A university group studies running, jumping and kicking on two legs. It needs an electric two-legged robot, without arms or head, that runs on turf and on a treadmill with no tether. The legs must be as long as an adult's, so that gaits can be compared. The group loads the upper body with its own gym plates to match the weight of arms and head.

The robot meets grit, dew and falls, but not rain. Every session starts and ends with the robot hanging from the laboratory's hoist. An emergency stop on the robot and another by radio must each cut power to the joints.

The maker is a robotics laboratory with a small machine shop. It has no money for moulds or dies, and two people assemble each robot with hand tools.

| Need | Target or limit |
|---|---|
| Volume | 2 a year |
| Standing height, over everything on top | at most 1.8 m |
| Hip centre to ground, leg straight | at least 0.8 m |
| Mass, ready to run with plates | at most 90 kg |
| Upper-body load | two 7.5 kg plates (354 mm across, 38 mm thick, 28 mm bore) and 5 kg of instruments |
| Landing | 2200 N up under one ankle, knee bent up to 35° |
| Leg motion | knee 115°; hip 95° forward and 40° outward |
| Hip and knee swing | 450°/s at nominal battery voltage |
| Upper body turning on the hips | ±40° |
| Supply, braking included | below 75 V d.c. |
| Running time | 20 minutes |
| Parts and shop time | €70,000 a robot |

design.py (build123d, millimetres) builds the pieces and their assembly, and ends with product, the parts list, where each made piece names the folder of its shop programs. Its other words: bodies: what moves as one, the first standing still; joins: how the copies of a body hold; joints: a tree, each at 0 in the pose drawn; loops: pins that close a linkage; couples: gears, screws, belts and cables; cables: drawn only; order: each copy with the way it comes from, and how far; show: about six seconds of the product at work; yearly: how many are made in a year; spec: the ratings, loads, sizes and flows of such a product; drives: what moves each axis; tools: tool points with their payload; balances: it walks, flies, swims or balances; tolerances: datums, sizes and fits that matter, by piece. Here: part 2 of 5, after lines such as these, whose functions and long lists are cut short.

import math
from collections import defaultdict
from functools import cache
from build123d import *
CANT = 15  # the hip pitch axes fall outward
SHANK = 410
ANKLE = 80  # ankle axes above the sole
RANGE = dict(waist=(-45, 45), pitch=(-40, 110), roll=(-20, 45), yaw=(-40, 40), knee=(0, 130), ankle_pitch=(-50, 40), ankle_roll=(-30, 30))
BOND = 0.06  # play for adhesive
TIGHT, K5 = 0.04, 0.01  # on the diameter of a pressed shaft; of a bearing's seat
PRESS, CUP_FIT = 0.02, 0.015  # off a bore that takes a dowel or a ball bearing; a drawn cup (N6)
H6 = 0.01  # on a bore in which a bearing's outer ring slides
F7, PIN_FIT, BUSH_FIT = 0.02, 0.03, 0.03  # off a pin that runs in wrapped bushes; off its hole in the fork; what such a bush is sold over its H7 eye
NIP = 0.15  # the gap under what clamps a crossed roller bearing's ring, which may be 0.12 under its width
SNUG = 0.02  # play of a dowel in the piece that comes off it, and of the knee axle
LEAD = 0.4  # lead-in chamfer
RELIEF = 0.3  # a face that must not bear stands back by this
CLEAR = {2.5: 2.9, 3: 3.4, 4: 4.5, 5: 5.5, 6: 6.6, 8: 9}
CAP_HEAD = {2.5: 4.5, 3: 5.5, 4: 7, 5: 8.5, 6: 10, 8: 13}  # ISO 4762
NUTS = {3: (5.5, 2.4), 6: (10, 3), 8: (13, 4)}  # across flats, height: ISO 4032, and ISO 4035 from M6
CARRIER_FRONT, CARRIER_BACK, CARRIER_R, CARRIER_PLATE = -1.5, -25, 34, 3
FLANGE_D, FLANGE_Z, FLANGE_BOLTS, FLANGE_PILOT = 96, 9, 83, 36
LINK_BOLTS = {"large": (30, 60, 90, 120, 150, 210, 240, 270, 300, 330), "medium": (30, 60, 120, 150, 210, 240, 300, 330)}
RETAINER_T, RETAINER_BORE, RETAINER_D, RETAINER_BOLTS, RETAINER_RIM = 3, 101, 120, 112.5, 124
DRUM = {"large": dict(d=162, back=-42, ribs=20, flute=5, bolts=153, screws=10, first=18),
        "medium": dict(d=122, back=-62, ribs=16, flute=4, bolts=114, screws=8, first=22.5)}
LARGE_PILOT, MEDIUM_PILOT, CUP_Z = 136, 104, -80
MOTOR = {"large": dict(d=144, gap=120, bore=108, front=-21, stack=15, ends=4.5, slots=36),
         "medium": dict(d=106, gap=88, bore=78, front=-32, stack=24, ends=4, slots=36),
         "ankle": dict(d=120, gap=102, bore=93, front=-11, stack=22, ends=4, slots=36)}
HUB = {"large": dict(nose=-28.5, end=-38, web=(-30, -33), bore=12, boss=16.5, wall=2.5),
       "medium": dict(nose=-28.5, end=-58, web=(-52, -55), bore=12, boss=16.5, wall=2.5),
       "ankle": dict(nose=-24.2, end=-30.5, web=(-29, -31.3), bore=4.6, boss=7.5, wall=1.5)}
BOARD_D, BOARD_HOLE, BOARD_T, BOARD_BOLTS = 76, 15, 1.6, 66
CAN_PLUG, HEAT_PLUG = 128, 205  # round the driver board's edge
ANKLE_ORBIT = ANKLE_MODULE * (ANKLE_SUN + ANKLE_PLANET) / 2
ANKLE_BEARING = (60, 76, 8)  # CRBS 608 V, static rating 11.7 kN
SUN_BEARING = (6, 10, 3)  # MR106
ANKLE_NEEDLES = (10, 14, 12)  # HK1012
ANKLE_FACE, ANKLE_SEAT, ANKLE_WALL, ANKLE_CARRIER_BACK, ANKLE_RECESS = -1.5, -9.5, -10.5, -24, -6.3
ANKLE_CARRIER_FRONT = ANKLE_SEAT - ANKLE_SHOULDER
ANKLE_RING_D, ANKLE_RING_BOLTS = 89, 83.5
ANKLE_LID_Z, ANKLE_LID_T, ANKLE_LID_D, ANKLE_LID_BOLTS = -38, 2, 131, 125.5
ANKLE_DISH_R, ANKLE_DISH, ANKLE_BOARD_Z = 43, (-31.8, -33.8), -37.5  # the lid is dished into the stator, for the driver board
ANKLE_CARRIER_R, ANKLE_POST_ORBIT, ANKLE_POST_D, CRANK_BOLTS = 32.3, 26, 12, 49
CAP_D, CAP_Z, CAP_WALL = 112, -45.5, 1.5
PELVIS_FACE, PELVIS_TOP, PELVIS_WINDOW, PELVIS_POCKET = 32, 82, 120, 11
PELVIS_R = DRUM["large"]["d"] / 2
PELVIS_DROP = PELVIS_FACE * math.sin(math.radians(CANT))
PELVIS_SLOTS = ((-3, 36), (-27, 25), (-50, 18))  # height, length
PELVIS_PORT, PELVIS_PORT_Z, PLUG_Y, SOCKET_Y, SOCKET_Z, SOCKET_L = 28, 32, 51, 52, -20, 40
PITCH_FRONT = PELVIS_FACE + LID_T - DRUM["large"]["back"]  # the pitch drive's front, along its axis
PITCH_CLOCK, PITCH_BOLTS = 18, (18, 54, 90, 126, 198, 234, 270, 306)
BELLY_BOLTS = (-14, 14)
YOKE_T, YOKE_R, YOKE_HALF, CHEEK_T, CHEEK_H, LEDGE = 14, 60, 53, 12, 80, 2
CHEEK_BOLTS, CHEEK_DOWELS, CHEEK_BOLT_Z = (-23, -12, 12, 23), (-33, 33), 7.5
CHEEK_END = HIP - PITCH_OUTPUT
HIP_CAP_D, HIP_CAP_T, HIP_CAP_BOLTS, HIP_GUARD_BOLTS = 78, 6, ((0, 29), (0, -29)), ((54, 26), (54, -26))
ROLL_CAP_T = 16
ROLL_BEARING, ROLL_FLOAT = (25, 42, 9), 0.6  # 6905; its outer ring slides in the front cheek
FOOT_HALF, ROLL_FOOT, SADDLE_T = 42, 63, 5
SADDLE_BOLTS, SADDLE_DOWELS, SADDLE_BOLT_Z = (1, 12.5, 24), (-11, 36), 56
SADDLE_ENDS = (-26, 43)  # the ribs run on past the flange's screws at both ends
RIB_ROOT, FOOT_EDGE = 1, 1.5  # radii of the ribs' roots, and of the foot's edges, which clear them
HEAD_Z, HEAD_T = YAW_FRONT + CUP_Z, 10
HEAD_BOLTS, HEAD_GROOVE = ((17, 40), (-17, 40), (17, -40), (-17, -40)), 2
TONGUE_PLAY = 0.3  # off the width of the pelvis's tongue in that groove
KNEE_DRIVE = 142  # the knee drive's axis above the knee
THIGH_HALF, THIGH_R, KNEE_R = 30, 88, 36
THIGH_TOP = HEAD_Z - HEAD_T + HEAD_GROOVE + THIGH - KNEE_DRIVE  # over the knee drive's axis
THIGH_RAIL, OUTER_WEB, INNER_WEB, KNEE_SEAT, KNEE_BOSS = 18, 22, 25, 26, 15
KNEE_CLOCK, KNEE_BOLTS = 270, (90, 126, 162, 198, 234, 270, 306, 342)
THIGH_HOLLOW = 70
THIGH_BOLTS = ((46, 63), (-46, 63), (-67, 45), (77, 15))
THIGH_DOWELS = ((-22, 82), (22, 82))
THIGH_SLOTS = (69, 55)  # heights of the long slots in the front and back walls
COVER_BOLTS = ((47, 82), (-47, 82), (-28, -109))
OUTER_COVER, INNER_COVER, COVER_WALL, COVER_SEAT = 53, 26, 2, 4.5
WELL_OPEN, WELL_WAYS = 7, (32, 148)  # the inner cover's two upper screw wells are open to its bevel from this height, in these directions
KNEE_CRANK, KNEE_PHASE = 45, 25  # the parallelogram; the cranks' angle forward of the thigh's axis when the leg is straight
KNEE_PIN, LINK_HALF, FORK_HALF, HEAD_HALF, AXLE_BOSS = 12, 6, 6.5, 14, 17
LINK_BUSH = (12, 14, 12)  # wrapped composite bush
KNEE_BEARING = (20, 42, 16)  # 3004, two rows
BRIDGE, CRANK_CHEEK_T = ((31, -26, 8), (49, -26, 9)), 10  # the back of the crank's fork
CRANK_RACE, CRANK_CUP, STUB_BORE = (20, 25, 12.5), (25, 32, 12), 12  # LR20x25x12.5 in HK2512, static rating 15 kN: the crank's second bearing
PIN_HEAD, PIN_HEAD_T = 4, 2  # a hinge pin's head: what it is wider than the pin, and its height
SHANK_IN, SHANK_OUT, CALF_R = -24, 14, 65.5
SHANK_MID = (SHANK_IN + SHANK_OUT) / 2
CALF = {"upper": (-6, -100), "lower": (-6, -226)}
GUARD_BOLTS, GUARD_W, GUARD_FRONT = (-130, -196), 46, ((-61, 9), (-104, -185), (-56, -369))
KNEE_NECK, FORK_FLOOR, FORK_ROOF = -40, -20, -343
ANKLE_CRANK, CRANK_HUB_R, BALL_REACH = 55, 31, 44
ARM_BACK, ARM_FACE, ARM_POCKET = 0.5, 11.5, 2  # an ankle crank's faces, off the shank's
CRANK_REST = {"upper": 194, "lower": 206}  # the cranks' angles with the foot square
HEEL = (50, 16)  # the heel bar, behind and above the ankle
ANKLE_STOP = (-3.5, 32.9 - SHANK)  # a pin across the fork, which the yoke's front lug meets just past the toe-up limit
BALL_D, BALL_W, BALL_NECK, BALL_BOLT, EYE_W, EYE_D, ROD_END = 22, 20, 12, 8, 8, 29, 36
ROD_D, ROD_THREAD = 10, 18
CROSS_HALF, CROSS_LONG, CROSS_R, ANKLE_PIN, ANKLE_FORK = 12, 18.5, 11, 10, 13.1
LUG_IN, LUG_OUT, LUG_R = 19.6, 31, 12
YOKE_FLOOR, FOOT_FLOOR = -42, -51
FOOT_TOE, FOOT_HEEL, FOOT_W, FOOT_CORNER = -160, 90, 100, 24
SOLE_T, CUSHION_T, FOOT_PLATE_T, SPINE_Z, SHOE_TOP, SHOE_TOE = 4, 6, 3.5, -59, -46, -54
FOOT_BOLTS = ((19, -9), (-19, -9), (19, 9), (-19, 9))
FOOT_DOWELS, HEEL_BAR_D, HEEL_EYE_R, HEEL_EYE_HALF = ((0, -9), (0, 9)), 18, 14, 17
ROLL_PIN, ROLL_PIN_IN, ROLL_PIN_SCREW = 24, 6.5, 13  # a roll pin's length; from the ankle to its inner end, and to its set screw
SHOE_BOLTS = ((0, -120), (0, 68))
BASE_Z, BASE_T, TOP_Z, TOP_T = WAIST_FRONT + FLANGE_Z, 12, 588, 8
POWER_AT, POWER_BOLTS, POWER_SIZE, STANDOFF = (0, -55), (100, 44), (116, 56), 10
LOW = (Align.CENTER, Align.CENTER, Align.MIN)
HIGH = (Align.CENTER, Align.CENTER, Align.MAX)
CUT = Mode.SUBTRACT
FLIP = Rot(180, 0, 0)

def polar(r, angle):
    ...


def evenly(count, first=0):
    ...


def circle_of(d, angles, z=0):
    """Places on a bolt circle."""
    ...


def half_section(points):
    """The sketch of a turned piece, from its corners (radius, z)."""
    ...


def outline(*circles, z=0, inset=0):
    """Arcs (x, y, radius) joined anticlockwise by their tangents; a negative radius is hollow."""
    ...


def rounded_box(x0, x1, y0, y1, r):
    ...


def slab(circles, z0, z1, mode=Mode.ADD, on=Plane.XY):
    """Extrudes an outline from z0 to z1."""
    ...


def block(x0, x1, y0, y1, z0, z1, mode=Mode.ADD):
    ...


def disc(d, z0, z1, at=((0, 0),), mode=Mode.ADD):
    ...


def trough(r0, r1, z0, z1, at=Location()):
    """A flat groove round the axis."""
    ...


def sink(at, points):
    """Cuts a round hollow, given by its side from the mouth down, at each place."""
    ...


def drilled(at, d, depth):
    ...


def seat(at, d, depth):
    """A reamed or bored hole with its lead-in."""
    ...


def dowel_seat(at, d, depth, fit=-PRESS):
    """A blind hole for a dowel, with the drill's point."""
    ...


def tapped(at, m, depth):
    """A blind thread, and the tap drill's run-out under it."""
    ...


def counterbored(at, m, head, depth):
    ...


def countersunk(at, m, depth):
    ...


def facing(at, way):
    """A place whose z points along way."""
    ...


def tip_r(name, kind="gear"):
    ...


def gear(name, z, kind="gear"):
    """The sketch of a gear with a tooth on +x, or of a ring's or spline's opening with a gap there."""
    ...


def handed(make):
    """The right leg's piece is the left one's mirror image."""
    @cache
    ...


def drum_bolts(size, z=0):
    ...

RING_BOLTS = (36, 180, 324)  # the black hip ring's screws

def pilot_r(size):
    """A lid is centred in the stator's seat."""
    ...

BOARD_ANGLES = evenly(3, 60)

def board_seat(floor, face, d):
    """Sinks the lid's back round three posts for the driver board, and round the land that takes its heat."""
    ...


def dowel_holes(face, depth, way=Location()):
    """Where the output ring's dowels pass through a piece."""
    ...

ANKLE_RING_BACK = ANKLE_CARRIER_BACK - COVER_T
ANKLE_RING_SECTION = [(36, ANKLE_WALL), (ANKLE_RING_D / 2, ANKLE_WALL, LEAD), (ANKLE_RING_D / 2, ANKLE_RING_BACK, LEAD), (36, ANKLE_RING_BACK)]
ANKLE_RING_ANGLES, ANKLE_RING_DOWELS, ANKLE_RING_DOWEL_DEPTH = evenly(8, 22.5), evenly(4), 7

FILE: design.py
ANKLE_PLANET_ANGLES, ANKLE_POST_ANGLES, CRANK_ANGLES = evenly(3, 60), evenly(3), evenly(6, 30)
ANKLE_GEAR_FRONT, ANKLE_GEAR_BACK = ANKLE_CARRIER_FRONT - 0.25, ANKLE_CARRIER_BACK + 0.25
ANKLE_LIP = ANKLE_BEARING[1] / 2 - 2.5  # what holds the bearing's outer ring reaches in to here


@cache
def make_ankle_ring():
    """Four dowels centre it and take its torque."""
    with BuildPart() as ring:
        revolve(half_section(ANKLE_RING_SECTION), Axis.Z)
        extrude(gear("ankle ring", 0, "ring"), ANKLE_RING_BACK, dir=(0, 0, 1), mode=CUT)
        tapped(circle_of(ANKLE_RING_BOLTS, ANKLE_RING_ANGLES, ANKLE_WALL), 3, 7.5)
        dowel_seat(circle_of(ANKLE_RING_BOLTS, ANKLE_RING_DOWELS, ANKLE_WALL), 3, ANKLE_RING_DOWEL_DEPTH, SNUG)
    return ring.part


@cache
def make_clamp_washer():
    """The ring gear's screws draw it onto the output bearing."""
    with BuildPart() as washer:
        disc(ANKLE_RING_D, ANKLE_WALL, ANKLE_SEAT)
        disc(2 * ANKLE_LIP, ANKLE_WALL, ANKLE_SEAT, mode=CUT)
        drilled(circle_of(ANKLE_RING_BOLTS, ANKLE_RING_ANGLES + ANKLE_RING_DOWELS), 3.2, -ANKLE_WALL)
    return washer.part


ANKLE_PLANET_BORE = ANKLE_NEEDLES[1] - CUP_FIT
ANKLE_PLANET_SECTION = [(ANKLE_PLANET_BORE / 2, ANKLE_GEAR_FRONT, 0.3), (tip_r("ankle planet"), ANKLE_GEAR_FRONT), (tip_r("ankle planet"), ANKLE_GEAR_BACK), (ANKLE_PLANET_BORE / 2, ANKLE_GEAR_BACK)]


@cache
def make_ankle_planet():
    with BuildPart() as planet:
        extrude(gear("ankle planet", ANKLE_GEAR_BACK), ANKLE_GEAR_FRONT - ANKLE_GEAR_BACK, dir=(0, 0, 1))
        sink([Pos(0, 0, ANKLE_GEAR_FRONT)], [(ANKLE_PLANET_BORE / 2 + 0.3, 0), (ANKLE_PLANET_BORE / 2, -0.3), (ANKLE_PLANET_BORE / 2, -14)])
    return planet.part


# The front bearing is pressed into the carrier and slides on the sun; the rear one is pressed on the sun and slides in the lid.
ANKLE_SUN_BACK, ANKLE_SUN_BEARING, ANKLE_SUN_END = HUB["ankle"]["end"], -31, ANKLE_BOARD_Z + 0.5
FRONT_JOURNAL, REAR_JOURNAL, SUN_SEAT_D = SUN_BEARING[0] - K5 / 2, SUN_BEARING[0] + K5 / 2, SUN_BEARING[1] - PRESS / 2
ANKLE_SUN_SECTION = [(0, ANKLE_CARRIER_FRONT + 3), (FRONT_JOURNAL / 2, ANKLE_CARRIER_FRONT + 3, 0.3), (FRONT_JOURNAL / 2, ANKLE_CARRIER_FRONT), (3.6, ANKLE_CARRIER_FRONT),
                     (3.6, ANKLE_GEAR_FRONT), (tip_r("ankle sun"), ANKLE_GEAR_FRONT),
                     (tip_r("ankle sun"), ANKLE_SUN_BACK), (3.6, ANKLE_SUN_BACK), (3.6, ANKLE_SUN_BEARING), (REAR_JOURNAL / 2, ANKLE_SUN_BEARING), (REAR_JOURNAL / 2, ANKLE_SUN_END, 0.3), (0, ANKLE_SUN_END)]


@cache
def make_ankle_sun():
    with BuildPart() as sun:
        revolve(half_section([corner for corner in ANKLE_SUN_SECTION if corner[0] <= 3.6]), Axis.Z)
        extrude(gear("ankle sun", ANKLE_SUN_BACK), ANKLE_GEAR_FRONT - ANKLE_SUN_BACK, dir=(0, 0, 1))
    return sun.part


ANKLE_CARRIER_SECTION = [(4.2, ANKLE_FACE - NIP), (ANKLE_BEARING[0] / 2, ANKLE_FACE - NIP, LEAD), (ANKLE_BEARING[0] / 2, ANKLE_SEAT), (ANKLE_CARRIER_R, ANKLE_SEAT),
                         (ANKLE_CARRIER_R, ANKLE_CARRIER_BACK), (4.2, ANKLE_CARRIER_BACK)]


@cache
def make_ankle_carrier():
    """The output: three planet pins run through it into the crank."""
    with BuildPart() as carrier:
        revolve(half_section(ANKLE_CARRIER_SECTION), Axis.Z)
        disc(ANKLE_RING_D, ANKLE_CARRIER_FRONT, ANKLE_CARRIER_BACK, mode=CUT)
        disc(ANKLE_POST_D, ANKLE_CARRIER_FRONT, ANKLE_CARRIER_BACK, [polar(ANKLE_POST_ORBIT, a) for a in ANKLE_POST_ANGLES])
        seat([Pos(0, 0, ANKLE_CARRIER_FRONT) * FLIP], SUN_SEAT_D, SUN_BEARING[2])
        seat([p * FLIP for p in circle_of(2 * ANKLE_ORBIT, ANKLE_PLANET_ANGLES, ANKLE_CARRIER_FRONT)], ANKLE_NEEDLES[0] - PRESS, ANKLE_FACE - ANKLE_CARRIER_FRONT)
        drilled(circle_of(CRANK_BOLTS, CRANK_ANGLES, ANKLE_FACE), 5, ANKLE_FACE - ANKLE_CARRIER_FRONT)
        tapped([p * FLIP for p in circle_of(2 * ANKLE_POST_ORBIT, ANKLE_POST_ANGLES, ANKLE_CARRIER_BACK)], 4, 9)
    return carrier.part


@cache
def make_ankle_carrier_plate():
    """Its pin holes are reamed in line with its carrier's, and the two stay a pair."""
    with BuildPart() as plate:
        disc(2 * ANKLE_CARRIER_R, ANKLE_CARRIER_BACK, ANKLE_CARRIER_BACK - CARRIER_PLATE)
        drilled([Pos(0, 0, ANKLE_CARRIER_BACK)], 17, CARRIER_PLATE)
        drilled(circle_of(2 * ANKLE_ORBIT, ANKLE_PLANET_ANGLES, ANKLE_CARRIER_BACK), ANKLE_NEEDLES[0], CARRIER_PLATE)
        countersunk([p * FLIP for p in circle_of(2 * ANKLE_POST_ORBIT, ANKLE_POST_ANGLES, ANKLE_CARRIER_BACK - CARRIER_PLATE)], 4, CARRIER_PLATE)
    return plate.part


ANKLE_LID_BACK, ANKLE_LID_PILOT, LID_SEAT_Z, LID_BOSS_R = ANKLE_LID_Z - ANKLE_LID_T, ANKLE_LID_Z + 2.5, ANKLE_SUN_BEARING - SUN_BEARING[2] - 0.2, 7
ANKLE_LID_SECTION = [(4.4, LID_SEAT_Z), ((SUN_BEARING[1] + H6) / 2, LID_SEAT_Z), ((SUN_BEARING[1] + H6) / 2, ANKLE_SUN_BEARING, 0.3), (LID_BOSS_R, ANKLE_SUN_BEARING), (LID_BOSS_R, ANKLE_DISH[0]),
                     (ANKLE_DISH_R + 2, ANKLE_DISH[0], LEAD), (ANKLE_DISH_R + 2, ANKLE_LID_PILOT), (pilot_r("ankle"), ANKLE_LID_PILOT, LEAD), (pilot_r("ankle"), ANKLE_LID_Z),
                     (ANKLE_LID_D / 2, ANKLE_LID_Z, LEAD), (ANKLE_LID_D / 2, ANKLE_LID_BACK, LEAD), (ANKLE_DISH_R, ANKLE_LID_BACK), (ANKLE_DISH_R, ANKLE_BOARD_Z), (4.4, ANKLE_BOARD_Z)]
LID_ANGLES, CAP_ANGLES = (0, 120, 240), (60, 180, 300)


@cache
def make_ankle_lid():
    with BuildPart() as lid:
        revolve(half_section(ANKLE_LID_SECTION), Axis.Z)
        trough(ANKLE_DISH_R + 2, pilot_r("ankle") - 1.8, ANKLE_LID_PILOT, ANKLE_LID_Z)  # for the windings
        board_seat(ANKLE_DISH[1], ANKLE_BOARD_Z, 2 * ANKLE_DISH_R)
        revolve(half_section([(4.4, LID_SEAT_Z), (4.4, LID_SEAT_Z - 0.5), (LID_BOSS_R, LID_SEAT_Z - 0.5), (LID_BOSS_R, ANKLE_DISH[1]), ((SUN_BEARING[1] + H6) / 2, ANKLE_DISH[1]), ((SUN_BEARING[1] + H6) / 2, LID_SEAT_Z)]), Axis.Z)
        drilled(circle_of(BOARD_BOLTS, BOARD_ANGLES, ANKLE_DISH[0]), 3, ANKLE_DISH[0] - ANKLE_BOARD_Z)
        drilled(circle_of(ANKLE_LID_BOLTS, LID_ANGLES + CAP_ANGLES, ANKLE_LID_Z), CLEAR[3], ANKLE_LID_T)
        slab([(51.5, -4, 4.5), (51.5, 4, 4.5)], ANKLE_LID_BACK, ANKLE_LID_Z, CUT)  # phase leads
        drilled(circle_of(102, [-HEAT_PLUG], ANKLE_LID_Z), 8.5, ANKLE_LID_T)  # thermistor
    return lid.part


CRANK_FACE = BALL_REACH - BALL_W / 2 - (SHANK_OUT - SHANK_IN) / 2
PIN_SEAT, PIN_VENT = 10, 6  # the depth of the crank's seats for the planet pins, and the hole in each floor


@cache
def make_ankle_crank():
    """The floors of its three seats keep the planet pins in."""
    with BuildPart() as crank:
        slab([(0, 0, CRANK_HUB_R), (ANKLE_CRANK, 0, 10)], ARM_BACK, ARM_FACE)
        disc(2 * ANKLE_CARRIER_R, ANKLE_FACE, ARM_BACK)
        disc(16, ARM_FACE, CRANK_FACE, [(ANKLE_CRANK, 0)])
        drilled([Pos(ANKLE_CRANK, 0, CRANK_FACE)], BALL_BOLT, CRANK_FACE)
        counterbored(circle_of(CRANK_BOLTS, CRANK_ANGLES, ARM_FACE), 5, 5, ARM_FACE - ANKLE_FACE)
        drilled(circle_of(2 * ANKLE_ORBIT, ANKLE_PLANET_ANGLES, ARM_FACE), PIN_VENT, ARM_FACE - ANKLE_FACE)
        drilled([p * FLIP for p in circle_of(2 * ANKLE_ORBIT, ANKLE_PLANET_ANGLES, ANKLE_FACE)], ANKLE_NEEDLES[0] + SNUG, PIN_SEAT)
        slab([(29, 0, 7), (38, 0, 4.5)], ARM_FACE - ARM_POCKET, ARM_FACE, CUT)
        for k in (1, -1):
            slab([(-7, k * 6.5, 4.5), (11, k * 6.5, 4.5)], ARM_FACE - ARM_POCKET, ARM_FACE, CUT)
    return crank.part


CABLE_GATE, GATE_Z = 16, ANKLE_LID_BACK - 1.8  # the flat cable comes in beside the front ear


@cache
def make_calf_cap():
    z = ANKLE_LID_BACK
    with BuildPart() as cap:
        disc(CAP_D, z, CAP_Z)
        fillet(cap.edges().sort_by(Axis.Z)[0], 3)
        for a in CAP_ANGLES:
            slab([(*polar(ANKLE_LID_BOLTS / 2 - 8, a), 5), (*polar(ANKLE_LID_BOLTS / 2, a), 2.7)], z - 1.5, z)
        disc(CAP_D - 2 * CAP_WALL, z, CAP_Z + CAP_WALL + 1, mode=CUT)
        disc(CAP_D - 2 * CAP_WALL - 3, z, CAP_Z + CAP_WALL, mode=CUT)
        drilled(circle_of(ANKLE_LID_BOLTS, CAP_ANGLES, z), CLEAR[3], 4)
        for a in (180 - CABLE_GATE, 180 + CABLE_GATE):
            with Locations(Rot(0, 0, a) * Pos(CAP_D / 2, 0, z)):
                Box(10, 9, 3.5, align=HIGH, mode=CUT)
    return cap.part


# ================================================================ pelvis and hips
def pitch_axis(side):
    """z runs out along a hip pitch axis, and x down."""
    return Rot(0, 0, 90 - 90 * side) * Rot(0, 90 + CANT, 0)


FRONT = Plane.XZ  # x to the left, y up, z forward
PELVIS_OUTLINE = [(0, -PELVIS_DROP, PELVIS_R), (44, PELVIS_TOP - 6, 6), (-44, PELVIS_TOP - 6, 6)]
PELVIS_BLANK = 57


@cache
def make_pelvis():
    with BuildPart() as pelvis:
        slab(PELVIS_OUTLINE, -PELVIS_BLANK, PELVIS_BLANK, on=Plane.YZ)
        for side in (1, -1):
            face = pitch_axis(side) * Pos(0, 0, PELVIS_FACE)
            with Locations(face):
                Box(240, 240, 80, align=LOW, mode=CUT)
            sink([face], [(LARGE_PILOT / 2 + LEAD, 0), (LARGE_PILOT / 2, -LEAD), (LARGE_PILOT / 2, -PELVIS_POCKET)])
            tapped([face * Rot(0, 0, PITCH_CLOCK) * p for p in circle_of(DRUM["large"]["bolts"], PITCH_BOLTS)], 4, 7.5)
            block(side * (THIGH_HALF - TONGUE_PLAY / 2), side * 70, -70, 70, PELVIS_TOP - HEAD_GROOVE - RELIEF, PELVIS_TOP, CUT)  # leaves a tongue, on whose top alone the drum seat bears
        drilled([facing((70, 0, -PELVIS_DROP), (1, 0, 0))], PELVIS_WINDOW, 140)
        drilled([Pos(0, 0, PELVIS_TOP)], 24, 40)
        tapped([Pos(x, y, PELVIS_TOP) for x, y in HEAD_BOLTS], 6, 12)
        drilled([facing((0, -90, PELVIS_PORT_Z), (0, -1, 0))], PELVIS_PORT, 180)
        with BuildSketch(FRONT):
            for z, length in PELVIS_SLOTS:
                with Locations((0, z)):
                    SlotOverall(length, 11)
        extrude(amount=90, mode=CUT)
        drilled([facing((0, 90, SOCKET_Z), (0, 1, 0))], PELVIS_PORT, 90)
        drilled([Pos(0, y, -PELVIS_DROP - PELVIS_R) * FLIP for y in BELLY_BOLTS], 4, 30)
    return pelvis.part


HIP_RING_BACK, HIP_RING_FRONT, HIP_RING_R = -7, 8, 84.5


@cache
def make_hip_ring():
    """Covers the pitch drive's screws."""
    with BuildPart() as ring:
        revolve(half_section([(PELVIS_R + 0.5, HIP_RING_BACK), (HIP_RING_R, HIP_RING_BACK, 1), (HIP_RING_R, HIP_RING_FRONT, 3), (63, HIP_RING_FRONT), (63, 5.5), (PELVIS_R + 0.5, 5.5, 1)]), Axis.Z)
        disc(9, 0, 6, [polar(DRUM["large"]["bolts"] / 2, a) for a in RING_BOLTS])
        counterbored(circle_of(DRUM["large"]["bolts"], RING_BOLTS, HIP_RING_FRONT), 3, 5, 9)
    return ring.part


BELLY_Z = -PELVIS_DROP - PELVIS_R - 5


@cache
def make_belly_guard():
    """A ribbed black shell under the pelvis and both pitch drives."""
    end, r = PITCH_FRONT + HIP_RING_BACK - 0.5, PELVIS_R + 0.6
    with BuildPart() as half:
        with BuildSketch(Plane(pitch_axis(1)).offset(PELVIS_FACE + 0.5)):
            Circle(r + 3.5)
            Circle(r, mode=CUT)
            with PolarLocations(r + 3, 7, -45, 105):
                Circle(2.6)
            Polygon((0, 0), polar(160, -56), polar(160, 56), align=None, mode=Mode.INTERSECT)
        extrude(amount=end - PELVIS_FACE - 0.5)
    with BuildPart() as guard:
        with BuildSketch(Plane.YZ):
            with Locations((0, -PELVIS_DROP)):
                Circle(r + 4.2)
                Circle(PELVIS_R + 0.2, mode=CUT)
            Polygon((0, -PELVIS_DROP), polar(160, -144), polar(160, -36), align=None, mode=Mode.INTERSECT)
        extrude(amount=30, both=True)
        for side in (1, -1):
            with Locations(pitch_axis(side) * Pos(0, 0, PELVIS_FACE - 0.3)):
                Cylinder(r + 0.3, 80, align=LOW, mode=CUT)
            with Locations(pitch_axis(side) * Pos(0, 0, PELVIS_FACE + 3)):
                Box(240, 240, 80, align=LOW, mode=CUT)
        add(half.part)
        add(half.part, rotation=(0, 0, 180))
        disc(11, BELLY_Z, BELLY_Z + 3, [(0, y) for y in BELLY_BOLTS])
        drilled([Pos(0, y, BELLY_Z) * FLIP for y in BELLY_BOLTS], CLEAR[4], 12)
    return guard.part


YOKE_OUTLINE = [(YOKE_HALF - 5, -35, 5), (YOKE_HALF - 5, 35, 5), (0, 0, YOKE_R), (5 - YOKE_HALF, 35, 5), (5 - YOKE_HALF, -35, 5), (0, 0, YOKE_R)]
YOKE_BEVEL = 2


@cache
def make_yoke_base():
    """Sits on the pitch drive's flange; x runs fore and aft."""
    with BuildPart() as base:
        slab(YOKE_OUTLINE, 0, YOKE_T)
        chamfer(base.edges().group_by(Axis.Z)[-1], YOKE_BEVEL)
        slab(rounded_box(-YOKE_HALF - CHEEK_T, YOKE_HALF + CHEEK_T, -CHEEK_H / 2, CHEEK_H / 2, 3), 0, LEDGE)
        seat([FLIP], FLANGE_PILOT, YOKE_T)
        block(0, YOKE_HALF + 1, -4, 4, 5, YOKE_T, CUT)  # cable way
        counterbored(circle_of(FLANGE_BOLTS, LINK_BOLTS["large"], YOKE_T), 4, YOKE_T - 7, YOKE_T)
        tapped([facing((k * YOKE_HALF, y, CHEEK_BOLT_Z), (k, 0, 0)) for k in (1, -1) for y in CHEEK_BOLTS], 5, 10.5)
        dowel_seat([facing((k * YOKE_HALF, y, CHEEK_BOLT_Z), (k, 0, 0)) for k in (1, -1) for y in CHEEK_DOWELS], 6, 11.5)
        dowel_holes(0, YOKE_T, FLIP)
    return base.part


def cheek_outline(r):
    return [(0, 0, r), (CHEEK_END - LEDGE - 3, 3 - CHEEK_H / 2, 3), (CHEEK_END - LEDGE - 3, CHEEK_H / 2 - 3, 3)]


CHEEK_SCREWS, CHEEK_PINS = ([Pos(CHEEK_END - CHEEK_BOLT_Z, y, CHEEK_T) for y in row] for row in (CHEEK_BOLTS, CHEEK_DOWELS))


@cache
def make_front_cheek():
    with BuildPart() as cheek:
        slab(cheek_outline(44), 0, CHEEK_T)
        chamfer(cheek.edges().group_by(Axis.Z)[-1], 1)
        seat([FLIP], ROLL_BEARING[1] + H6, ROLL_BEARING[2] + ROLL_FLOAT)
        drilled([FLIP], 38, CHEEK_T)
        counterbored(CHEEK_SCREWS, 5, 5, CHEEK_T)
        seat(CHEEK_PINS, 6 + SNUG, CHEEK_T)
        drilled([Pos(x, y, CHEEK_T) for x, y in HIP_CAP_BOLTS], 3, CHEEK_T)
        slab(rounded_box(28, 54, -28, 28, 7.5), 0, 7, CUT)
    return cheek.part


@cache
def make_rear_cheek():
    with BuildPart() as cheek:
        slab(cheek_outline(47), 0, CHEEK_T)
        chamfer(cheek.edges().group_by(Axis.Z)[-1], 1)
        seat([FLIP], FLANGE_PILOT, CHEEK_T)
        drilled(circle_of(FLANGE_BOLTS, LINK_BOLTS["medium"], CHEEK_T), CLEAR[4], CHEEK_T)
        dowel_holes(0, CHEEK_T, FLIP)
        counterbored(CHEEK_SCREWS, 5, 5, CHEEK_T)
        seat(CHEEK_PINS, 6 + SNUG, CHEEK_T)
        drilled([Pos(CHEEK_END - 10, 0, CHEEK_T)], 11, CHEEK_T)  # cable way
        drilled([Pos(x, y, CHEEK_T) for x, y in HIP_GUARD_BOLTS], 3, CHEEK_T)
    return cheek.part


@cache
def make_hip_cap():
    with BuildPart() as cap:
        disc(HIP_CAP_D, 0, HIP_CAP_T)
        fillet(cap.edges().sort_by(Axis.Z)[-1], 2.5)
        disc(46, 0, HIP_CAP_T - 2, mode=CUT)
        trough(HIP_CAP_D / 2 - 5.5, HIP_CAP_D / 2 - 4, HIP_CAP_T, HIP_CAP_T - 0.8)  # sets off the rim
        countersunk([Pos(x, y, HIP_CAP_T) for x, y in HIP_CAP_BOLTS], 3, HIP_CAP_T)
    return cap.part


def lofted(circles, levels, mode=Mode.ADD):
    """A smooth body through an outline at several (height, inset)."""
    loft([outline(*circles, z=z, inset=inset) for z, inset in levels], mode=mode)


def cover_posts(at, top):
    """Hollow posts for M3 screws, from a cover's rim up to its top."""
    disc(9, 0, top, at)
    counterbored([Pos(x, y, top + 6) for x, y in at], 3, top + 2, top + 6)


@cache
def make_hip_guard():
    """The black bulge behind each hip, over the cable's bend."""
    shape = [(0, 0, 48), (CHEEK_END - 18, -24, 16), (CHEEK_END - 18, 24, 16)]
    with BuildPart() as guard:
        lofted(shape, [(0, 0), (10, 1), (20, 5), (26, 13)])
        lofted(shape, [(-1, 1.8), (9, 2.7), (18.5, 6.6), (24, 14)], CUT)
        cover_posts(HIP_GUARD_BOLTS, 24.5)
    return guard.part

ROLL_CAP_Z, ROLL_STUB = CUP_Z - ROLL_CAP_T, ROLL_BEARING[0] + K5
ROLL_CAP_SECTION = [(MEDIUM_PILOT / 2, CUP_Z, LEAD), (61, CUP_Z, LEAD), (61, CUP_Z - 8), (53, ROLL_CAP_Z), (15, ROLL_CAP_Z), (15, ROLL_CAP_Z - 1), (ROLL_STUB / 2, ROLL_CAP_Z - 1),
                    (ROLL_STUB / 2, ROLL_CAP_Z - 1 - ROLL_BEARING[2], LEAD), (8, ROLL_CAP_Z - 1 - ROLL_BEARING[2]), (8, ROLL_CAP_Z + 4), (49, ROLL_CAP_Z + 4), (49, CUP_Z - 2), (MEDIUM_PILOT / 2, CUP_Z - 2)]


@cache
def make_roll_cap():
    """Closes the roll drive's front, and runs in the front cheek."""
    with BuildPart() as cap:
        revolve(half_section(ROLL_CAP_SECTION), Axis.Z)
        tapped(drum_bolts("medium", CUP_Z), 4, 8.2)
        slab([(0, -44, 4), (0, -64, 4)], CUP_Z - 11, CUP_Z, CUT)  # cable way
    return cap.part


SADDLE_H, SADDLE_RIB = 19, 6


@cache
def make_saddle():
    """Sits on the yaw drive's flange and takes the roll housing's foot between two ribs, where four dowels carry the hip's torques; x runs to the back.
    Its steel is quenched and tempered to a yield of at least 750 MPa."""
    (x0, x1), y = SADDLE_ENDS, FOOT_HALF + SADDLE_RIB
    on_ribs = lambda row: [facing((x, k * y, ROLL_FOOT + SADDLE_T - SADDLE_BOLT_Z), (0, k, 0)) for k in (1, -1) for x in row]
    with BuildPart() as saddle:
        slab([(x0 + 2, 2 - y, 2), (x1 - 2, 2 - y, 2), (0, 0, y), (x1 - 2, y - 2, 2), (x0 + 2, y - 2, 2), (0, 0, y)], 0, SADDLE_H)
        slab(rounded_box(-FOOT_HALF, FOOT_HALF, SADDLE_T, 2 * SADDLE_H, RIB_ROOT), -60, 60, CUT, Plane.YZ)
        seat([FLIP], FLANGE_PILOT, SADDLE_T)
        block(-60, 0, -5.5, 5.5, 0, SADDLE_T, CUT)  # cable way
        countersunk(circle_of(FLANGE_BOLTS, LINK_BOLTS["medium"], SADDLE_T), 4, SADDLE_T)
        dowel_holes(SADDLE_T, SADDLE_T)
        countersunk(on_ribs(SADDLE_BOLTS), 5, SADDLE_RIB)
        seat(on_ribs(SADDLE_DOWELS), 6 + SNUG, SADDLE_RIB)
    return saddle.part


DRUM_SEAT_SECTION = [(12, -2, LEAD), (MEDIUM_PILOT / 2, -2), (MEDIUM_PILOT / 2, 0, LEAD), (61, 0, LEAD), (61, -HEAD_T, 0.8),
                     (13, -HEAD_T), (13, HEAD_GROOVE - HEAD_T), (12, HEAD_GROOVE - HEAD_T + 1)]  # both edges of the lead's hole are chamfered


@cache
def make_drum_seat():
    """Carries a medium drive on a thigh or on the pelvis."""
    with BuildPart() as plate:
        revolve(half_section(DRUM_SEAT_SECTION), Axis.Z)
        block(-THIGH_HALF, THIGH_HALF, -70, 70, -HEAD_T, HEAD_GROOVE - HEAD_T, CUT)
        drilled(drum_bolts("medium"), 4, HEAD_T)
        drilled([Pos(x, y) for x, y in HEAD_BOLTS], CLEAR[6], HEAD_T)
    return plate.part


# ================================================================ thigh and knee (the left ones), about the knee drive's axis
def thigh_outline(inner, top=THIGH_TOP, corner=6):
    crown = [(0, 0, THIGH_R), (54 - corner, top - corner, corner), (corner - 54, top - corner, corner), (0, 0, THIGH_R)]
    return [(0, -KNEE_DRIVE, KNEE_R), *([(80, -104, -40)] if inner else []), *crown]


CALF_SWEEP = [(70, -185, 6), (150, -100, 6), (110, -1, 6), (77, 13, -8), (0, 0, THIGH_HOLLOW)]
FOLDED_CRANK = (Pos(0, -KNEE_DRIVE) * Rot(0, 0, RANGE["knee"][1]) * Pos(*CALF["upper"])).position  # the upper ankle crank's axis, with the knee fully bent
FRONT_SLOT = (85, 12.5, 16)  # height, middle and length of the two short slots


def thigh_frame(k):
    """What both halves share; k is 1 for the outer one."""
    low, high = sorted((0, k * THIGH_HALF))
    between = lambda a, b: sorted((k * a, k * b))
    slab(thigh_outline(k < 0), low, high)
    slab([(-100, 30, 6), (-100, -200, 6), (120, -200, 6), (120, -1, 6), (77, 13, -8), (0, 0, THIGH_HOLLOW), (-70, 42, -6)], *between(0, THIGH_RAIL), CUT)
    floor = [(-6, -81, -9), (14, -98, 8)] if k > 0 else [(-24, -88, 7.5), (0, -KNEE_DRIVE, -KNEE_R - 1)]
    slab(floor + CALF_SWEEP, *between(0, OUTER_WEB if k > 0 else INNER_WEB), CUT)
    disc(50, *between(KNEE_BOSS, THIGH_RAIL), [(0, -KNEE_DRIVE)])
    knee = Pos(0, -KNEE_DRIVE, k * THIGH_HALF) * (Location() if k > 0 else FLIP)
    seat([knee], KNEE_BEARING[1] - PRESS, THIGH_HALF - AXLE_BOSS)
    drilled([knee], 37, THIGH_HALF)
    block(-10, 10, 50, THIGH_TOP, *between(0, 9), CUT)  # cable way
    for y in THIGH_SLOTS:
        flank = (THIGH_R - 0.45 * y) / 0.89
        for way in (1, -1):
            slab([(way * (flank - 3), y, 3.5), (way * (flank + 15), y, 3.5)], *between(0, 17), CUT)
    y, w, length = FRONT_SLOT
    slab([(y, k * (w - length / 2 + 3.5), 3.5), (y, k * (w + length / 2 - 3.5), 3.5)], -70, -47.5, CUT, Plane.YZ)
    tapped([facing((u, THIGH_TOP, w), (0, 1, 0)) for w, u in HEAD_BOLTS if w * k > 0], 6, 12)


@cache
def make_left_outer_thigh():
    with BuildPart() as frame:
        thigh_frame(1)
        drilled([Pos(0, 0, THIGH_HALF)], DRUM["large"]["d"] + 1, THIGH_HALF - KNEE_SEAT)
        seat([Pos(0, 0, KNEE_SEAT)], RETAINER_RIM, KNEE_SEAT - OUTER_WEB)
        tapped([Rot(0, 0, KNEE_CLOCK) * p for p in circle_of(DRUM["large"]["bolts"], KNEE_BOLTS, KNEE_SEAT)], 4, 8)
        tapped([Pos(x, y) * FLIP for x, y in THIGH_BOLTS], 5, 11.5)
        seat([Pos(x, y) * FLIP for x, y in THIGH_DOWELS], 6 - PRESS, THIGH_HALF)
        tapped([Pos(x, y, THIGH_HALF) for x, y in COVER_BOLTS], 3, 6.5)
    return frame.part


@cache
def make_left_inner_thigh():
    with BuildPart() as frame:
        thigh_frame(-1)
        disc(CRANK_CUP[1] + 10, CRANK_BACK - 1, -THIGH_HALF)
        seat([Pos(0, 0, CRANK_BACK - 1)], CRANK_CUP[1] - 2 * CUP_FIT, THIGH_HALF)
        disc(32, 0, -THIGH_HALF, [polar(47, a) for a in evenly(6, 90)], CUT)
        slab([(0, 50, 7), (0, 82, 7)], -THIGH_HALF, 0, CUT)  # the cable passes above the crank
        disc(2 * CRANK_HUB_R + 3, -THIGH_HALF, 0, [(FOLDED_CRANK.X, FOLDED_CRANK.Y)], CUT)
        drilled([Pos(x, y) for x, y in THIGH_BOLTS], CLEAR[5], THIGH_HALF)
        seat([Pos(x, y) for x, y in THIGH_DOWELS], 6 + SNUG, THIGH_HALF)
        tapped([Pos(x, y, -THIGH_HALF) * FLIP for x, y in COVER_BOLTS], 3, 6.5)
    return frame.part


def cover_slope(height, low, inset=0):
    """Cuts a thigh cover's face down toward the knee and the hip."""
    with BuildSketch(Plane.YZ, mode=Mode.PRIVATE) as side:
        with BuildLine():
            slope = TangentArc((-62, height - inset), (-KNEE_DRIVE - KNEE_R - 4, low - inset), tangent=(-1, 0))
            shoulder = TangentArc((55, height - inset), (THIGH_TOP, height - 11 - inset), tangent=(1, 0))
            Line(slope @ 0, shoulder @ 0)
            Polyline(slope @ 1, (-KNEE_DRIVE - KNEE_R - 4, -5), (THIGH_TOP, -5), shoulder @ 1)
        make_face()
    extrude(side.sketch, 120, both=True, mode=Mode.INTERSECT)


COVER_TOP = THIGH_TOP - HEAD_GROOVE - 0.5
MEMBRANE_D, MEMBRANE_T = 96, 0.3


@cache
def make_left_outer_cover():
    """A vented teardrop over the knee drive; z = 0 is the frame's face."""
    shape = thigh_outline(False, COVER_TOP, 12)
    with BuildPart() as room:
        slab([(x, y, r - COVER_WALL) for x, y, r in shape], -1, OUTER_COVER)
        cover_slope(OUTER_COVER, 17, COVER_WALL)
        fillet([e for e in room.edges() if e.bounding_box().min.Z > 5 and not (e.geom_type == GeomType.LINE and e.bounding_box().size.Y < 0.01 and abs(e.center().Y) < 70)], 5)
    with BuildPart() as cover:
        slab(shape, 0, OUTER_COVER + 1)
        cover_slope(OUTER_COVER, 17)
        fillet([e for e in cover.edges() if e.bounding_box().min.Z > 5 and not (e.geom_type == GeomType.LINE and e.bounding_box().size.Y < 0.01 and abs(e.center().Y) < 70)], 7)
        with BuildPart(mode=Mode.PRIVATE) as posts:
            disc(9.5, 0, OUTER_COVER, COVER_BOLTS)
        add(room.part - posts.part, mode=CUT)
        counterbored([Pos(x, y, OUTER_COVER) for x, y in COVER_BOLTS], 3, OUTER_COVER - COVER_SEAT, OUTER_COVER)
        with BuildSketch(Plane.XY.offset(OUTER_COVER)):
            for r, count, span in ((17, 4, 52), (29, 6, 38), (41, 8, 30)):
                for a in evenly(count, 10):
                    SlotArc(CenterArc((0, 0), r, a, span), 4)
            with Locations((-18, 76), (18, 76)):
                SlotOverall(24, 5)  # on the shoulder
        extrude(amount=-10, mode=CUT)
    return cover.part


@cache
def make_vent_membrane():
    """Behind the round vents: it lets air through, and keeps water and grit off the knee's driver board."""
    with BuildPart() as membrane:
        disc(MEMBRANE_D, -MEMBRANE_T, 0)
    return membrane.part


@cache
def make_left_inner_cover():
    """A bevelled shell over the cables; z = 0 is the frame's face, and the shell lies below it."""
    shape = thigh_outline(True, COVER_TOP, 14)
    with BuildPart() as cover:
        lofted(shape, [(0, 0), (-10, 1), (-20, 5), (-INNER_COVER, 11)])
        with BuildPart(mode=Mode.PRIVATE) as room:
            lofted(shape, [(1, 1.8), (-9, 2.8), (-18.5, 6.6), (COVER_WALL - INNER_COVER, 12)])
            disc(9.5, 1, -INNER_COVER, COVER_BOLTS, CUT)
        add(room.part, mode=CUT)
        counterbored([Pos(x, y, -INNER_COVER) * FLIP for x, y in COVER_BOLTS], 3, INNER_COVER - COVER_SEAT, INNER_COVER)
        with Locations(*[Pos(x, y, -WELL_OPEN) * Rot(0, 0, a) for (x, y), a in zip(COVER_BOLTS, WELL_WAYS)]):
            Box(10, CAP_HEAD[3] + 0.6, INNER_COVER, align=(Align.MIN, Align.CENTER, Align.MAX), mode=CUT)
        disc(11, -10, -INNER_COVER, [(0, -KNEE_DRIVE)], CUT)  # for the axle screw's key
        block(-24, -10, -KNEE_DRIVE - 40, -KNEE_DRIVE - 20, -12, 1, CUT)  # the cable leaves here
        disc(2 * CRANK_HUB_R + 3, THIGH_HALF + SHANK_IN - ARM_FACE - 1.5, 1, [(FOLDED_CRANK.X, FOLDED_CRANK.Y)], CUT)
    return cover.part


CRANK_FACE_Z, CRANK_SINK, CRANK_BACK = KNEE_SEAT - FLANGE_Z, 4.2, -FORK_HALF - CRANK_CHEEK_T
CRANK_SCREWS = [p * FLIP for p in circle_of(FLANGE_BOLTS, LINK_BOLTS["large"][:-1], FORK_HALF)]  # the fork covers the last hole


@cache
def make_left_knee_crank():
    """On the knee drive's flange, with a hollow stub that runs in the inner thigh. Its fork is closed on the side that the link never reaches."""
    with BuildPart() as crank:
        slab([(0, 0, 47), BRIDGE[1], (KNEE_CRANK, 0, 13)], FORK_HALF, CRANK_FACE_Z)
        slab([(0, 0, 17), *BRIDGE, (KNEE_CRANK, 0, 13)], CRANK_BACK, FORK_HALF)
        slab([(-13, 0, FORK_HALF), (30, 0, FORK_HALF)], -20, 70, CUT, Plane.YZ)
        slab([(-30, 0, FORK_HALF), (19, 0, FORK_HALF)], -50, 50, CUT, FRONT)
        end = CRANK_BACK - CRANK_RACE[2]
        revolve(half_section([(0, CRANK_BACK), ((CRANK_RACE[0] - BOND) / 2, CRANK_BACK), ((CRANK_RACE[0] - BOND) / 2, end, LEAD), (0, end)]), Axis.Z)
        drilled([Pos(0, 0, 0)], STUB_BORE, -end)
        seat([Pos(0, 0, CRANK_FACE_Z)], FLANGE_PILOT, CRANK_FACE_Z - FORK_HALF)
        head, bore = (KNEE_PIN + PIN_HEAD + 1) / 2, (KNEE_PIN - PIN_FIT) / 2  # the flange traps the pin's head
        sink([Pos(KNEE_CRANK, 0, CRANK_FACE_Z)], [(head, 0), (head, -PIN_HEAD_T), (bore, -PIN_HEAD_T), (bore, CRANK_BACK - CRANK_FACE_Z)])
        counterbored(CRANK_SCREWS, 4, CRANK_SINK, 12)
        dowel_holes(CRANK_FACE_Z, CRANK_FACE_Z - FORK_HALF)
    return crank.part


@cache
def make_knee_link():
    neck = [(24, -22.5, -16), (KNEE_DRIVE - 24, -22.5, -16), (KNEE_DRIVE, 0, 14), (KNEE_DRIVE - 24, 22.5, -16), (24, 22.5, -16)]
    with BuildPart() as link:
        slab([(0, 0, 14), *neck], -LINK_HALF, LINK_HALF)
        seat([Pos(x, 0, LINK_HALF) for x in (0, KNEE_DRIVE)], LINK_BUSH[1], 2 * LINK_HALF)
    return link.part


AXLE_END, AXLE_R = AXLE_BOSS + KNEE_BEARING[2], (KNEE_BEARING[0] - SNUG) / 2
AXLE_SECTION = [(0, AXLE_END + 3), (12.5, AXLE_END + 3, 0.6), (12.5, AXLE_END), (AXLE_R, AXLE_END), (AXLE_R, 0.3 - AXLE_END, 0.6), (0, 0.3 - AXLE_END)]
AXLE_WASHER_SECTION = [(CLEAR[8] / 2, 0), (12.5, 0, LEAD), (12.5, 3, 0.6), (CLEAR[8] / 2, 3)]


@cache
def make_knee_axle():
    with BuildPart() as axle:
        revolve(half_section(AXLE_SECTION), Axis.Z)
        tapped([Pos(0, 0, 0.3 - AXLE_END) * FLIP], 8, 16)
    return axle.part


@cache
def make_axle_washer():
    with BuildPart() as washer:
        revolve(half_section(AXLE_WASHER_SECTION), Axis.Z)
    return washer.part


# ================================================================ shank, ankle and foot (the left ones), about the knee
KNEE_PIN_AT = polar(KNEE_CRANK, 90 + KNEE_PHASE)
SHANK_OUTLINE = [(*KNEE_PIN_AT, 13), (*CALF["upper"], CALF_R), (*CALF["lower"], CALF_R), (0, -SHANK, 12.5), (90, -350, -80), (*CALF["lower"], CALF_R), (98, -163, -45), (*CALF["upper"], CALF_R), (0, 0, 22)]
SHANK_FRONT = CALF["upper"][0] - CALF_R
GUARD_GATES = CALF["upper"][1] + 18, CALF["lower"][1] - 18


def calf_place(which):
    """An ankle drive's place in the shank: the upper one's output faces inward."""
    return Pos(*CALF[which], SHANK_IN) * FLIP if which == "upper" else Pos(*CALF[which], SHANK_OUT)


@cache
def make_left_shank():
    """One piece with the housings of both ankle drives."""
    bearing, stator, depth = ANKLE_BEARING[1] / 2, (MOTOR["ankle"]["d"] + BOND) / 2, SHANK_OUT - SHANK_IN
    wall, front = ANKLE_SEAT + NIP, MOTOR["ankle"]["front"]
    bore = [(ANKLE_LIP, 0), (ANKLE_LIP, ANKLE_FACE), (bearing, ANKLE_FACE), (bearing, wall + LEAD), (bearing + LEAD, wall), (stator - 1.5, wall), (stator - 1.5, front), (stator, front),
            (stator, LEAD - depth), (stator + LEAD, -depth)]
    with BuildPart() as shank:
        slab(SHANK_OUTLINE, SHANK_IN, SHANK_OUT)
        block(-80, 80, KNEE_NECK, 80, SHANK_IN, -HEAD_HALF, CUT)
        disc(25, -AXLE_BOSS, AXLE_BOSS)
        for which in CALF:
            at = calf_place(which)
            sink([at], bore)
            trough(ANKLE_RING_D / 2, stator - 1.5, wall, ANKLE_RECESS, at)  # for the windings
            countersunk([at * p for p in circle_of(ANKLE_RING_BOLTS, ANKLE_RING_ANGLES)], 3, -wall)
            seat([at * p for p in circle_of(ANKLE_RING_BOLTS, ANKLE_RING_DOWELS)], 3 - PRESS, -wall)
            tapped([at * p * FLIP for p in circle_of(ANKLE_LID_BOLTS, LID_ANGLES + CAP_ANGLES, ANKLE_LID_Z)], 3, 7.5)
            for k, a in enumerate(evenly(12)):  # triangular pockets, point in and point out by turns
                corners = [(49.5, -6.5), (56.5, 0), (49.5, 6.5)] if k % 2 else [(49.5, 0), (56, -7), (56, 7)]
                slab([(*polar(r, a + t), 3.2) for r, t in corners], -3.5, 0, CUT, Plane(at))
        for z0, z1 in ((SHANK_IN, SHANK_MID - 2), (SHANK_MID + 2, SHANK_OUT)):
            slab([(-37, -303, 6), (-28, -331, 6), (2, -331, 6), (11, -305, 6)], z0, z1, CUT)
        disc(14, SHANK_IN, SHANK_OUT, [(41, -163), (-58, -163)], CUT)
        slab([(FORK_FLOOR + FORK_HALF, 0, FORK_HALF), (90, 0, FORK_HALF)], -80, 80, CUT, Plane.YZ)
        slab(rounded_box(-SHANK - 40, FORK_ROOF, SHANK_MID - ANKLE_FORK, SHANK_MID + ANKLE_FORK, 7.5), -80, 80, CUT, Plane.YZ)
        seat([Pos(0, 0, AXLE_BOSS)], KNEE_BEARING[0], 2 * AXLE_BOSS)
        seat([Pos(*KNEE_PIN_AT, SHANK_OUT)], KNEE_PIN - PIN_FIT, depth)
        seat([Pos(0, -SHANK, SHANK_OUT)], ANKLE_PIN - PIN_FIT, depth)
        seat([Pos(*ANKLE_STOP, SHANK_OUT)], ANKLE_NEEDLES[0] - PRESS, depth)
        tapped([facing((SHANK_FRONT, y, SHANK_MID), (-1, 0, 0)) for y in GUARD_BOLTS], 4, 7.5)
    return shank.part


@cache
def make_shin_guard():
    """A bowed black channel; the cable runs down inside it. z = 0 is its middle."""
    def side(inset):
        (x0, y0), (x1, y1), (x2, y2) = GUARD_FRONT
        bow = Edge.make_three_point_arc((x0 + inset, y0 - inset), (x1 + inset, y1), (x2 + inset, y2 + inset))
        back = Wire.make_polygon([bow @ 1, (-20 + inset, y2 + inset), (-20 + inset, -45), (-48 + 2 * inset, -12), (-48 + 2 * inset, y0 - inset), bow @ 0], close=False)
        return Face(Wire([bow, *back.edges()]))
    with BuildPart() as room:
        extrude(side(2), GUARD_W / 2 - 2, both=True)
        fillet(room.edges().filter_by(GeomType.CIRCLE), 7)
        with Locations(*[facing((SHANK_FRONT, y, 0), (-1, 0, 0)) for y in GUARD_BOLTS]):
            Cylinder(6, 60, mode=CUT)
    with BuildPart() as guard:
        extrude(side(0), GUARD_W / 2, both=True)
        fillet(guard.edges().filter_by(GeomType.CIRCLE), 9)
        add(room.part, mode=CUT)
        slab(SHANK_OUTLINE, -GUARD_W, GUARD_W, CUT)
        counterbored([facing((SHANK_FRONT - 40, y, 0), (-1, 0, 0)) for y in GUARD_BOLTS], 4, 36, 41)
        slab([(-64, -42, 7), (-69, -60, 6), (-55, -64, 2), (-45, -37, 2)], -GUARD_W, GUARD_W, CUT)  # a notch for the cable, so that the guard comes off it
        for y in GUARD_GATES:  # and for the two drives' cables
            for k in (1, -1):
                slab(rounded_box(-86, -55, y - 7, y + 7, 3), *sorted((k * (GUARD_W / 2 - 4), k * GUARD_W)), CUT)
    return guard.part


@cache
def make_cross():
    """The ankle's universal joint; x is the pitch axis and y the roll axis."""
    with BuildPart() as cross:
        slab(rounded_box(-CROSS_LONG, CROSS_LONG, -CROSS_R, CROSS_R, 2), -CROSS_HALF, CROSS_HALF, on=Plane.YZ)
        drilled([facing((CROSS_HALF, 0, 0), (1, 0, 0))], ANKLE_PIN + 2, 2 * CROSS_HALF)
        drilled([facing((0, CROSS_LONG, 0), (0, 1, 0))], ANKLE_PIN - PIN_FIT, 2 * CROSS_LONG)
        drilled([Pos(0, k * ROLL_PIN_SCREW, CROSS_R) for k in (1, -1)], 4, 2 * CROSS_R)
    return cross.part


@cache
def make_bush():
    """Flanged composite bush 10 x 12 x 9, sold over size; the flange stands on z = 0."""
    r = (ANKLE_PIN + 2 + BUSH_FIT) / 2
    with BuildPart() as bush:
        revolve(half_section([(ANKLE_PIN / 2 + 0.015, 1), (9, 1), (9, 0), (r, 0), (r, -8, 0.3), (ANKLE_PIN / 2 + 0.015, -8)]), Axis.Z)
    return bush.part


FOOT_YOKE_HALF, FOOT_YOKE_FRONT, FOOT_YOKE_BACK, FOOT_YOKE_TOP, FOOT_YOKE_STEP = 26, -34, 40, HEEL[1] + HEEL_EYE_R, 34


@cache
def make_foot_yoke():
    """Two lugs on the roll axis, and behind them a broad arm up to the heel bar."""
    side = [(FOOT_YOKE_FRONT + 1, FOOT_FLOOR + 1, 1), (FOOT_YOKE_BACK - 1, FOOT_FLOOR + 1, 1), (*HEEL, HEEL_EYE_R), (28.5, LUG_R + 6.7, -7.2), (LUG_IN + 1, LUG_R - 1.5, 1),
            (LUG_IN - 5.2, YOKE_FLOOR + 5.2, -5.2), (5.2 - LUG_IN, YOKE_FLOOR + 5.2, -5.2), (-LUG_IN - 1, LUG_R - 1, 1), (1 - LUG_OUT, LUG_R - 1, 1)]
    base = [(FOOT_YOKE_HALF - 1, FOOT_FLOOR + 1, 1), (FOOT_YOKE_HALF - 1, YOKE_FLOOR - 1, 1), (LUG_R + 7.2, YOKE_FLOOR + 7.2, -7.2)]
    lugs = [*base, (0, 0, LUG_R), (15.2, 12.5, -7.2), (7, FOOT_YOKE_TOP + 4, 1)]
    arm = [*base, (LUG_R + 7.2, -12, -7.2), (HEEL_EYE_HALF - 1, 0, 1), (HEEL_EYE_HALF - 1, FOOT_YOKE_TOP + 4, 1)]
    with BuildPart() as across:
        for right, front, back in ((lugs, -70, FOOT_YOKE_STEP), (arm, FOOT_YOKE_STEP, 70)):
            slab(right + [(-x, z, r) for x, z, r in right[::-1]], -back, -front, on=FRONT)
    with BuildPart() as yoke:
        slab(side, -FOOT_YOKE_HALF, FOOT_YOKE_HALF, on=Plane.YZ)
        add(across.part, mode=Mode.INTERSECT)
        drilled([facing((0, 70, 0), (0, 1, 0))], ANKLE_PIN + 2, 140)
        seat([facing((HEEL_EYE_HALF, *HEEL), (1, 0, 0))], HEEL_BAR_D, 2 * HEEL_EYE_HALF)
        drilled([Pos(x, y, YOKE_FLOOR) for x, y in FOOT_BOLTS], CLEAR[5], 10)
        drilled([Pos(x, y, YOKE_FLOOR) for x, y in FOOT_DOWELS], 5 + SNUG, 10)
    return yoke.part


HEEL_HALF = BALL_REACH - BALL_W / 2
HEEL_SEAT, HEEL_NECK = (HEEL_BAR_D + TIGHT) / 2, HEEL_BAR_D / 2 - 0.1
HEEL_BAR_SECTION = [(0, HEEL_HALF), (6.3, HEEL_HALF), (HEEL_NECK, HEEL_HALF - 8), (HEEL_NECK, HEEL_EYE_HALF + 3), (HEEL_NECK + 2, HEEL_EYE_HALF + 3, LEAD), (HEEL_NECK + 2, HEEL_EYE_HALF),
                    (HEEL_SEAT, HEEL_EYE_HALF), (HEEL_SEAT, -HEEL_EYE_HALF), (HEEL_NECK, -HEEL_EYE_HALF - 1), (HEEL_NECK, 8 - HEEL_HALF), (6.3, -HEEL_HALF), (0, -HEEL_HALF)]


@cache
def make_heel_bar():
    """Pressed into the yoke up to its collar."""
    with BuildPart() as bar:
        revolve(half_section(HEEL_BAR_SECTION), Axis.Z)
        tapped([Pos(0, 0, HEEL_HALF), Pos(0, 0, -HEEL_HALF) * FLIP], BALL_BOLT, 12)
    return bar.part


FOOT_OUTLINE = rounded_box(-FOOT_W / 2, FOOT_W / 2, FOOT_TOE, FOOT_HEEL, FOOT_CORNER)
FOOT_PLATE_Z = SOLE_T + CUSHION_T - ANKLE


@cache
def make_foot_plate():
    floor = FOOT_PLATE_Z + FOOT_PLATE_T
    with BuildPart() as plate:
        slab([(x, y, r - 2.5) for x, y, r in FOOT_OUTLINE], FOOT_PLATE_Z, floor)
        slab([(0, SHOE_BOLTS[0][1] - 12, 7), (18, -26, 8), (18, 32, 8), (0, SHOE_BOLTS[1][1], 7), (-18, 32, 8), (-18, -26, 8)], floor, SPINE_Z)
        slab(rounded_box(-FOOT_YOKE_HALF, FOOT_YOKE_HALF, FOOT_YOKE_FRONT, FOOT_YOKE_BACK, 8), SPINE_Z, FOOT_FLOOR)
        for y in (-23, 27):
            slab([(-14, y, 6), (14, y, 6)], floor, FOOT_FLOOR, CUT)
        tapped([Pos(x, y, FOOT_FLOOR) for x, y in FOOT_BOLTS], 5, 12.5)
        seat([Pos(x, y, FOOT_FLOOR) for x, y in FOOT_DOWELS], 5 - PRESS, 20)
        drilled([Pos(x, y, SPINE_Z) for x, y in SHOE_BOLTS], 3, 12)
    return plate.part


@cache
def make_shoe():
    def last(inset, edge):
        slab([(x, y, r - inset) for x, y, r in FOOT_OUTLINE], FOOT_PLATE_Z - bool(inset), SHOE_TOP + 1)
        with BuildSketch(Plane.YZ, mode=Mode.PRIVATE) as side:
            with BuildLine():
                instep = TangentArc((-30, SHOE_TOP - inset), (FOOT_TOE - 5, SHOE_TOE - inset), tangent=(-1, 0))
                Polyline(instep @ 1, (FOOT_TOE - 5, -90), (100, -90), (100, SHOE_TOP - inset), instep @ 0)
            make_face()
        extrude(side.sketch, FOOT_W, both=True, mode=Mode.INTERSECT)
        fillet([e for e in edges() if e.bounding_box().min.Z > FOOT_PLATE_Z + 5 and e.bounding_box().size.X < FOOT_W - 10], edge)
    with BuildPart() as room:
        last(2, 8)
        disc(10, SPINE_Z, SHOE_TOP, SHOE_BOLTS, CUT)
    with BuildPart() as shoe:
        last(0, 10)
        add(room.part, mode=CUT)
        slab(rounded_box(-FOOT_YOKE_HALF - 1, FOOT_YOKE_HALF + 1, FOOT_YOKE_FRONT - 1, FOOT_YOKE_BACK + 3, 2), SPINE_Z, 0, CUT)
        counterbored([Pos(x, y, SHOE_TOP) for x, y in SHOE_BOLTS], 3, SHOE_TOP - SPINE_Z - 3, 20)
    return shoe.part


@cache
def make_tread(t):
    with BuildPart() as tread:
        slab(FOOT_OUTLINE, 0, t)
    return tread.part


@cache
def make_rod_ball():
    """The ball of a wide-angle rod end, with a neck at each side; its bore is z."""
    with BuildPart() as ball:
        with BuildSketch(Plane.XZ):
            Circle(BALL_D / 2)
            Rectangle(BALL_NECK, BALL_W)
            with Locations(((BALL_BOLT + 0.05) / 2, 0)):
                Rectangle(BALL_D, BALL_W, align=(Align.MIN, Align.CENTER), mode=Mode.INTERSECT)
        revolve(axis=Axis.Z)
    return ball.part


@cache
def make_rod_end():
    """The eye; the shank points along +x."""
    along = Plane.YZ
    with BuildPart() as eye:
        disc(EYE_D, -EYE_W / 2, EYE_W / 2)
        block(0, 17, -5.5, 5.5, -EYE_W / 2, EYE_W / 2)
        with BuildSketch(along.offset(16)):
            Circle(6)
        extrude(amount=ROD_END - 16)
        with BuildSketch(along.offset(ROD_END - 5)):
            RegularPolygon(6.5, 6, major_radius=False)
        extrude(amount=5)
        drilled([facing((ROD_END, 0, 0), (1, 0, 0))], 8, 16)
        Sphere(BALL_D / 2 + 0.03, mode=CUT)
    return eye.part


@cache
def make_nut(m):
    flats, height = NUTS[m]
    with BuildPart() as nut:
        with BuildSketch():
            RegularPolygon(flats / 2, 6, major_radius=False)
            Circle(m / 2, mode=CUT)
        extrude(amount=height)
    return nut.part


BALL_SIDE = {"upper": -1, "lower": 1}
ROD_IN = ROD_END - 12  # from a ball's centre to the rod's end
ROD_SPAN = {which: math.dist((HEEL[0], HEEL[1] - SHANK), [c + p for c, p in zip(CALF[which], polar(ANKLE_CRANK, CRANK_REST[which]))]) for which in CALF}


def rod_section(which):
    half = round(ROD_SPAN[which] - 2 * ROD_IN) / 2
    end = [(0, half), (4, half, 0.9), (4, half - ROD_THREAD + 1), (3.1, half - ROD_THREAD + 1), (3.1, half - ROD_THREAD - 1.65), (ROD_D / 2, half - ROD_THREAD - 1.65)]
    return end + [(r, -z, *rest) for r, z, *rest in end[::-1]]


@cache
def make_rod(which):
    with BuildPart() as rod:
        revolve(half_section(rod_section(which)), Axis.Z)
    return rod.part


make_right_outer_thigh, make_right_inner_thigh = handed(make_left_outer_thigh), handed(make_left_inner_thigh)
make_right_outer_cover, make_right_inner_cover = handed(make_left_outer_cover), handed(make_left_inner_cover)
make_right_knee_crank, make_right_shank = handed(make_left_knee_crank), handed(make_left_shank)


# ================================================================ torso, about the pelvis's origin
BASE_ROW_Z, TOP_ROW_Z = BASE_Z + BASE_T / 2, TOP_Z + TOP_T / 2
POWER_POSTS = [(POWER_AT[0] + i * POWER_BOLTS[0] / 2, POWER_AT[1] + j * POWER_BOLTS[1] / 2) for i in (1, -1) for j in (1, -1)]
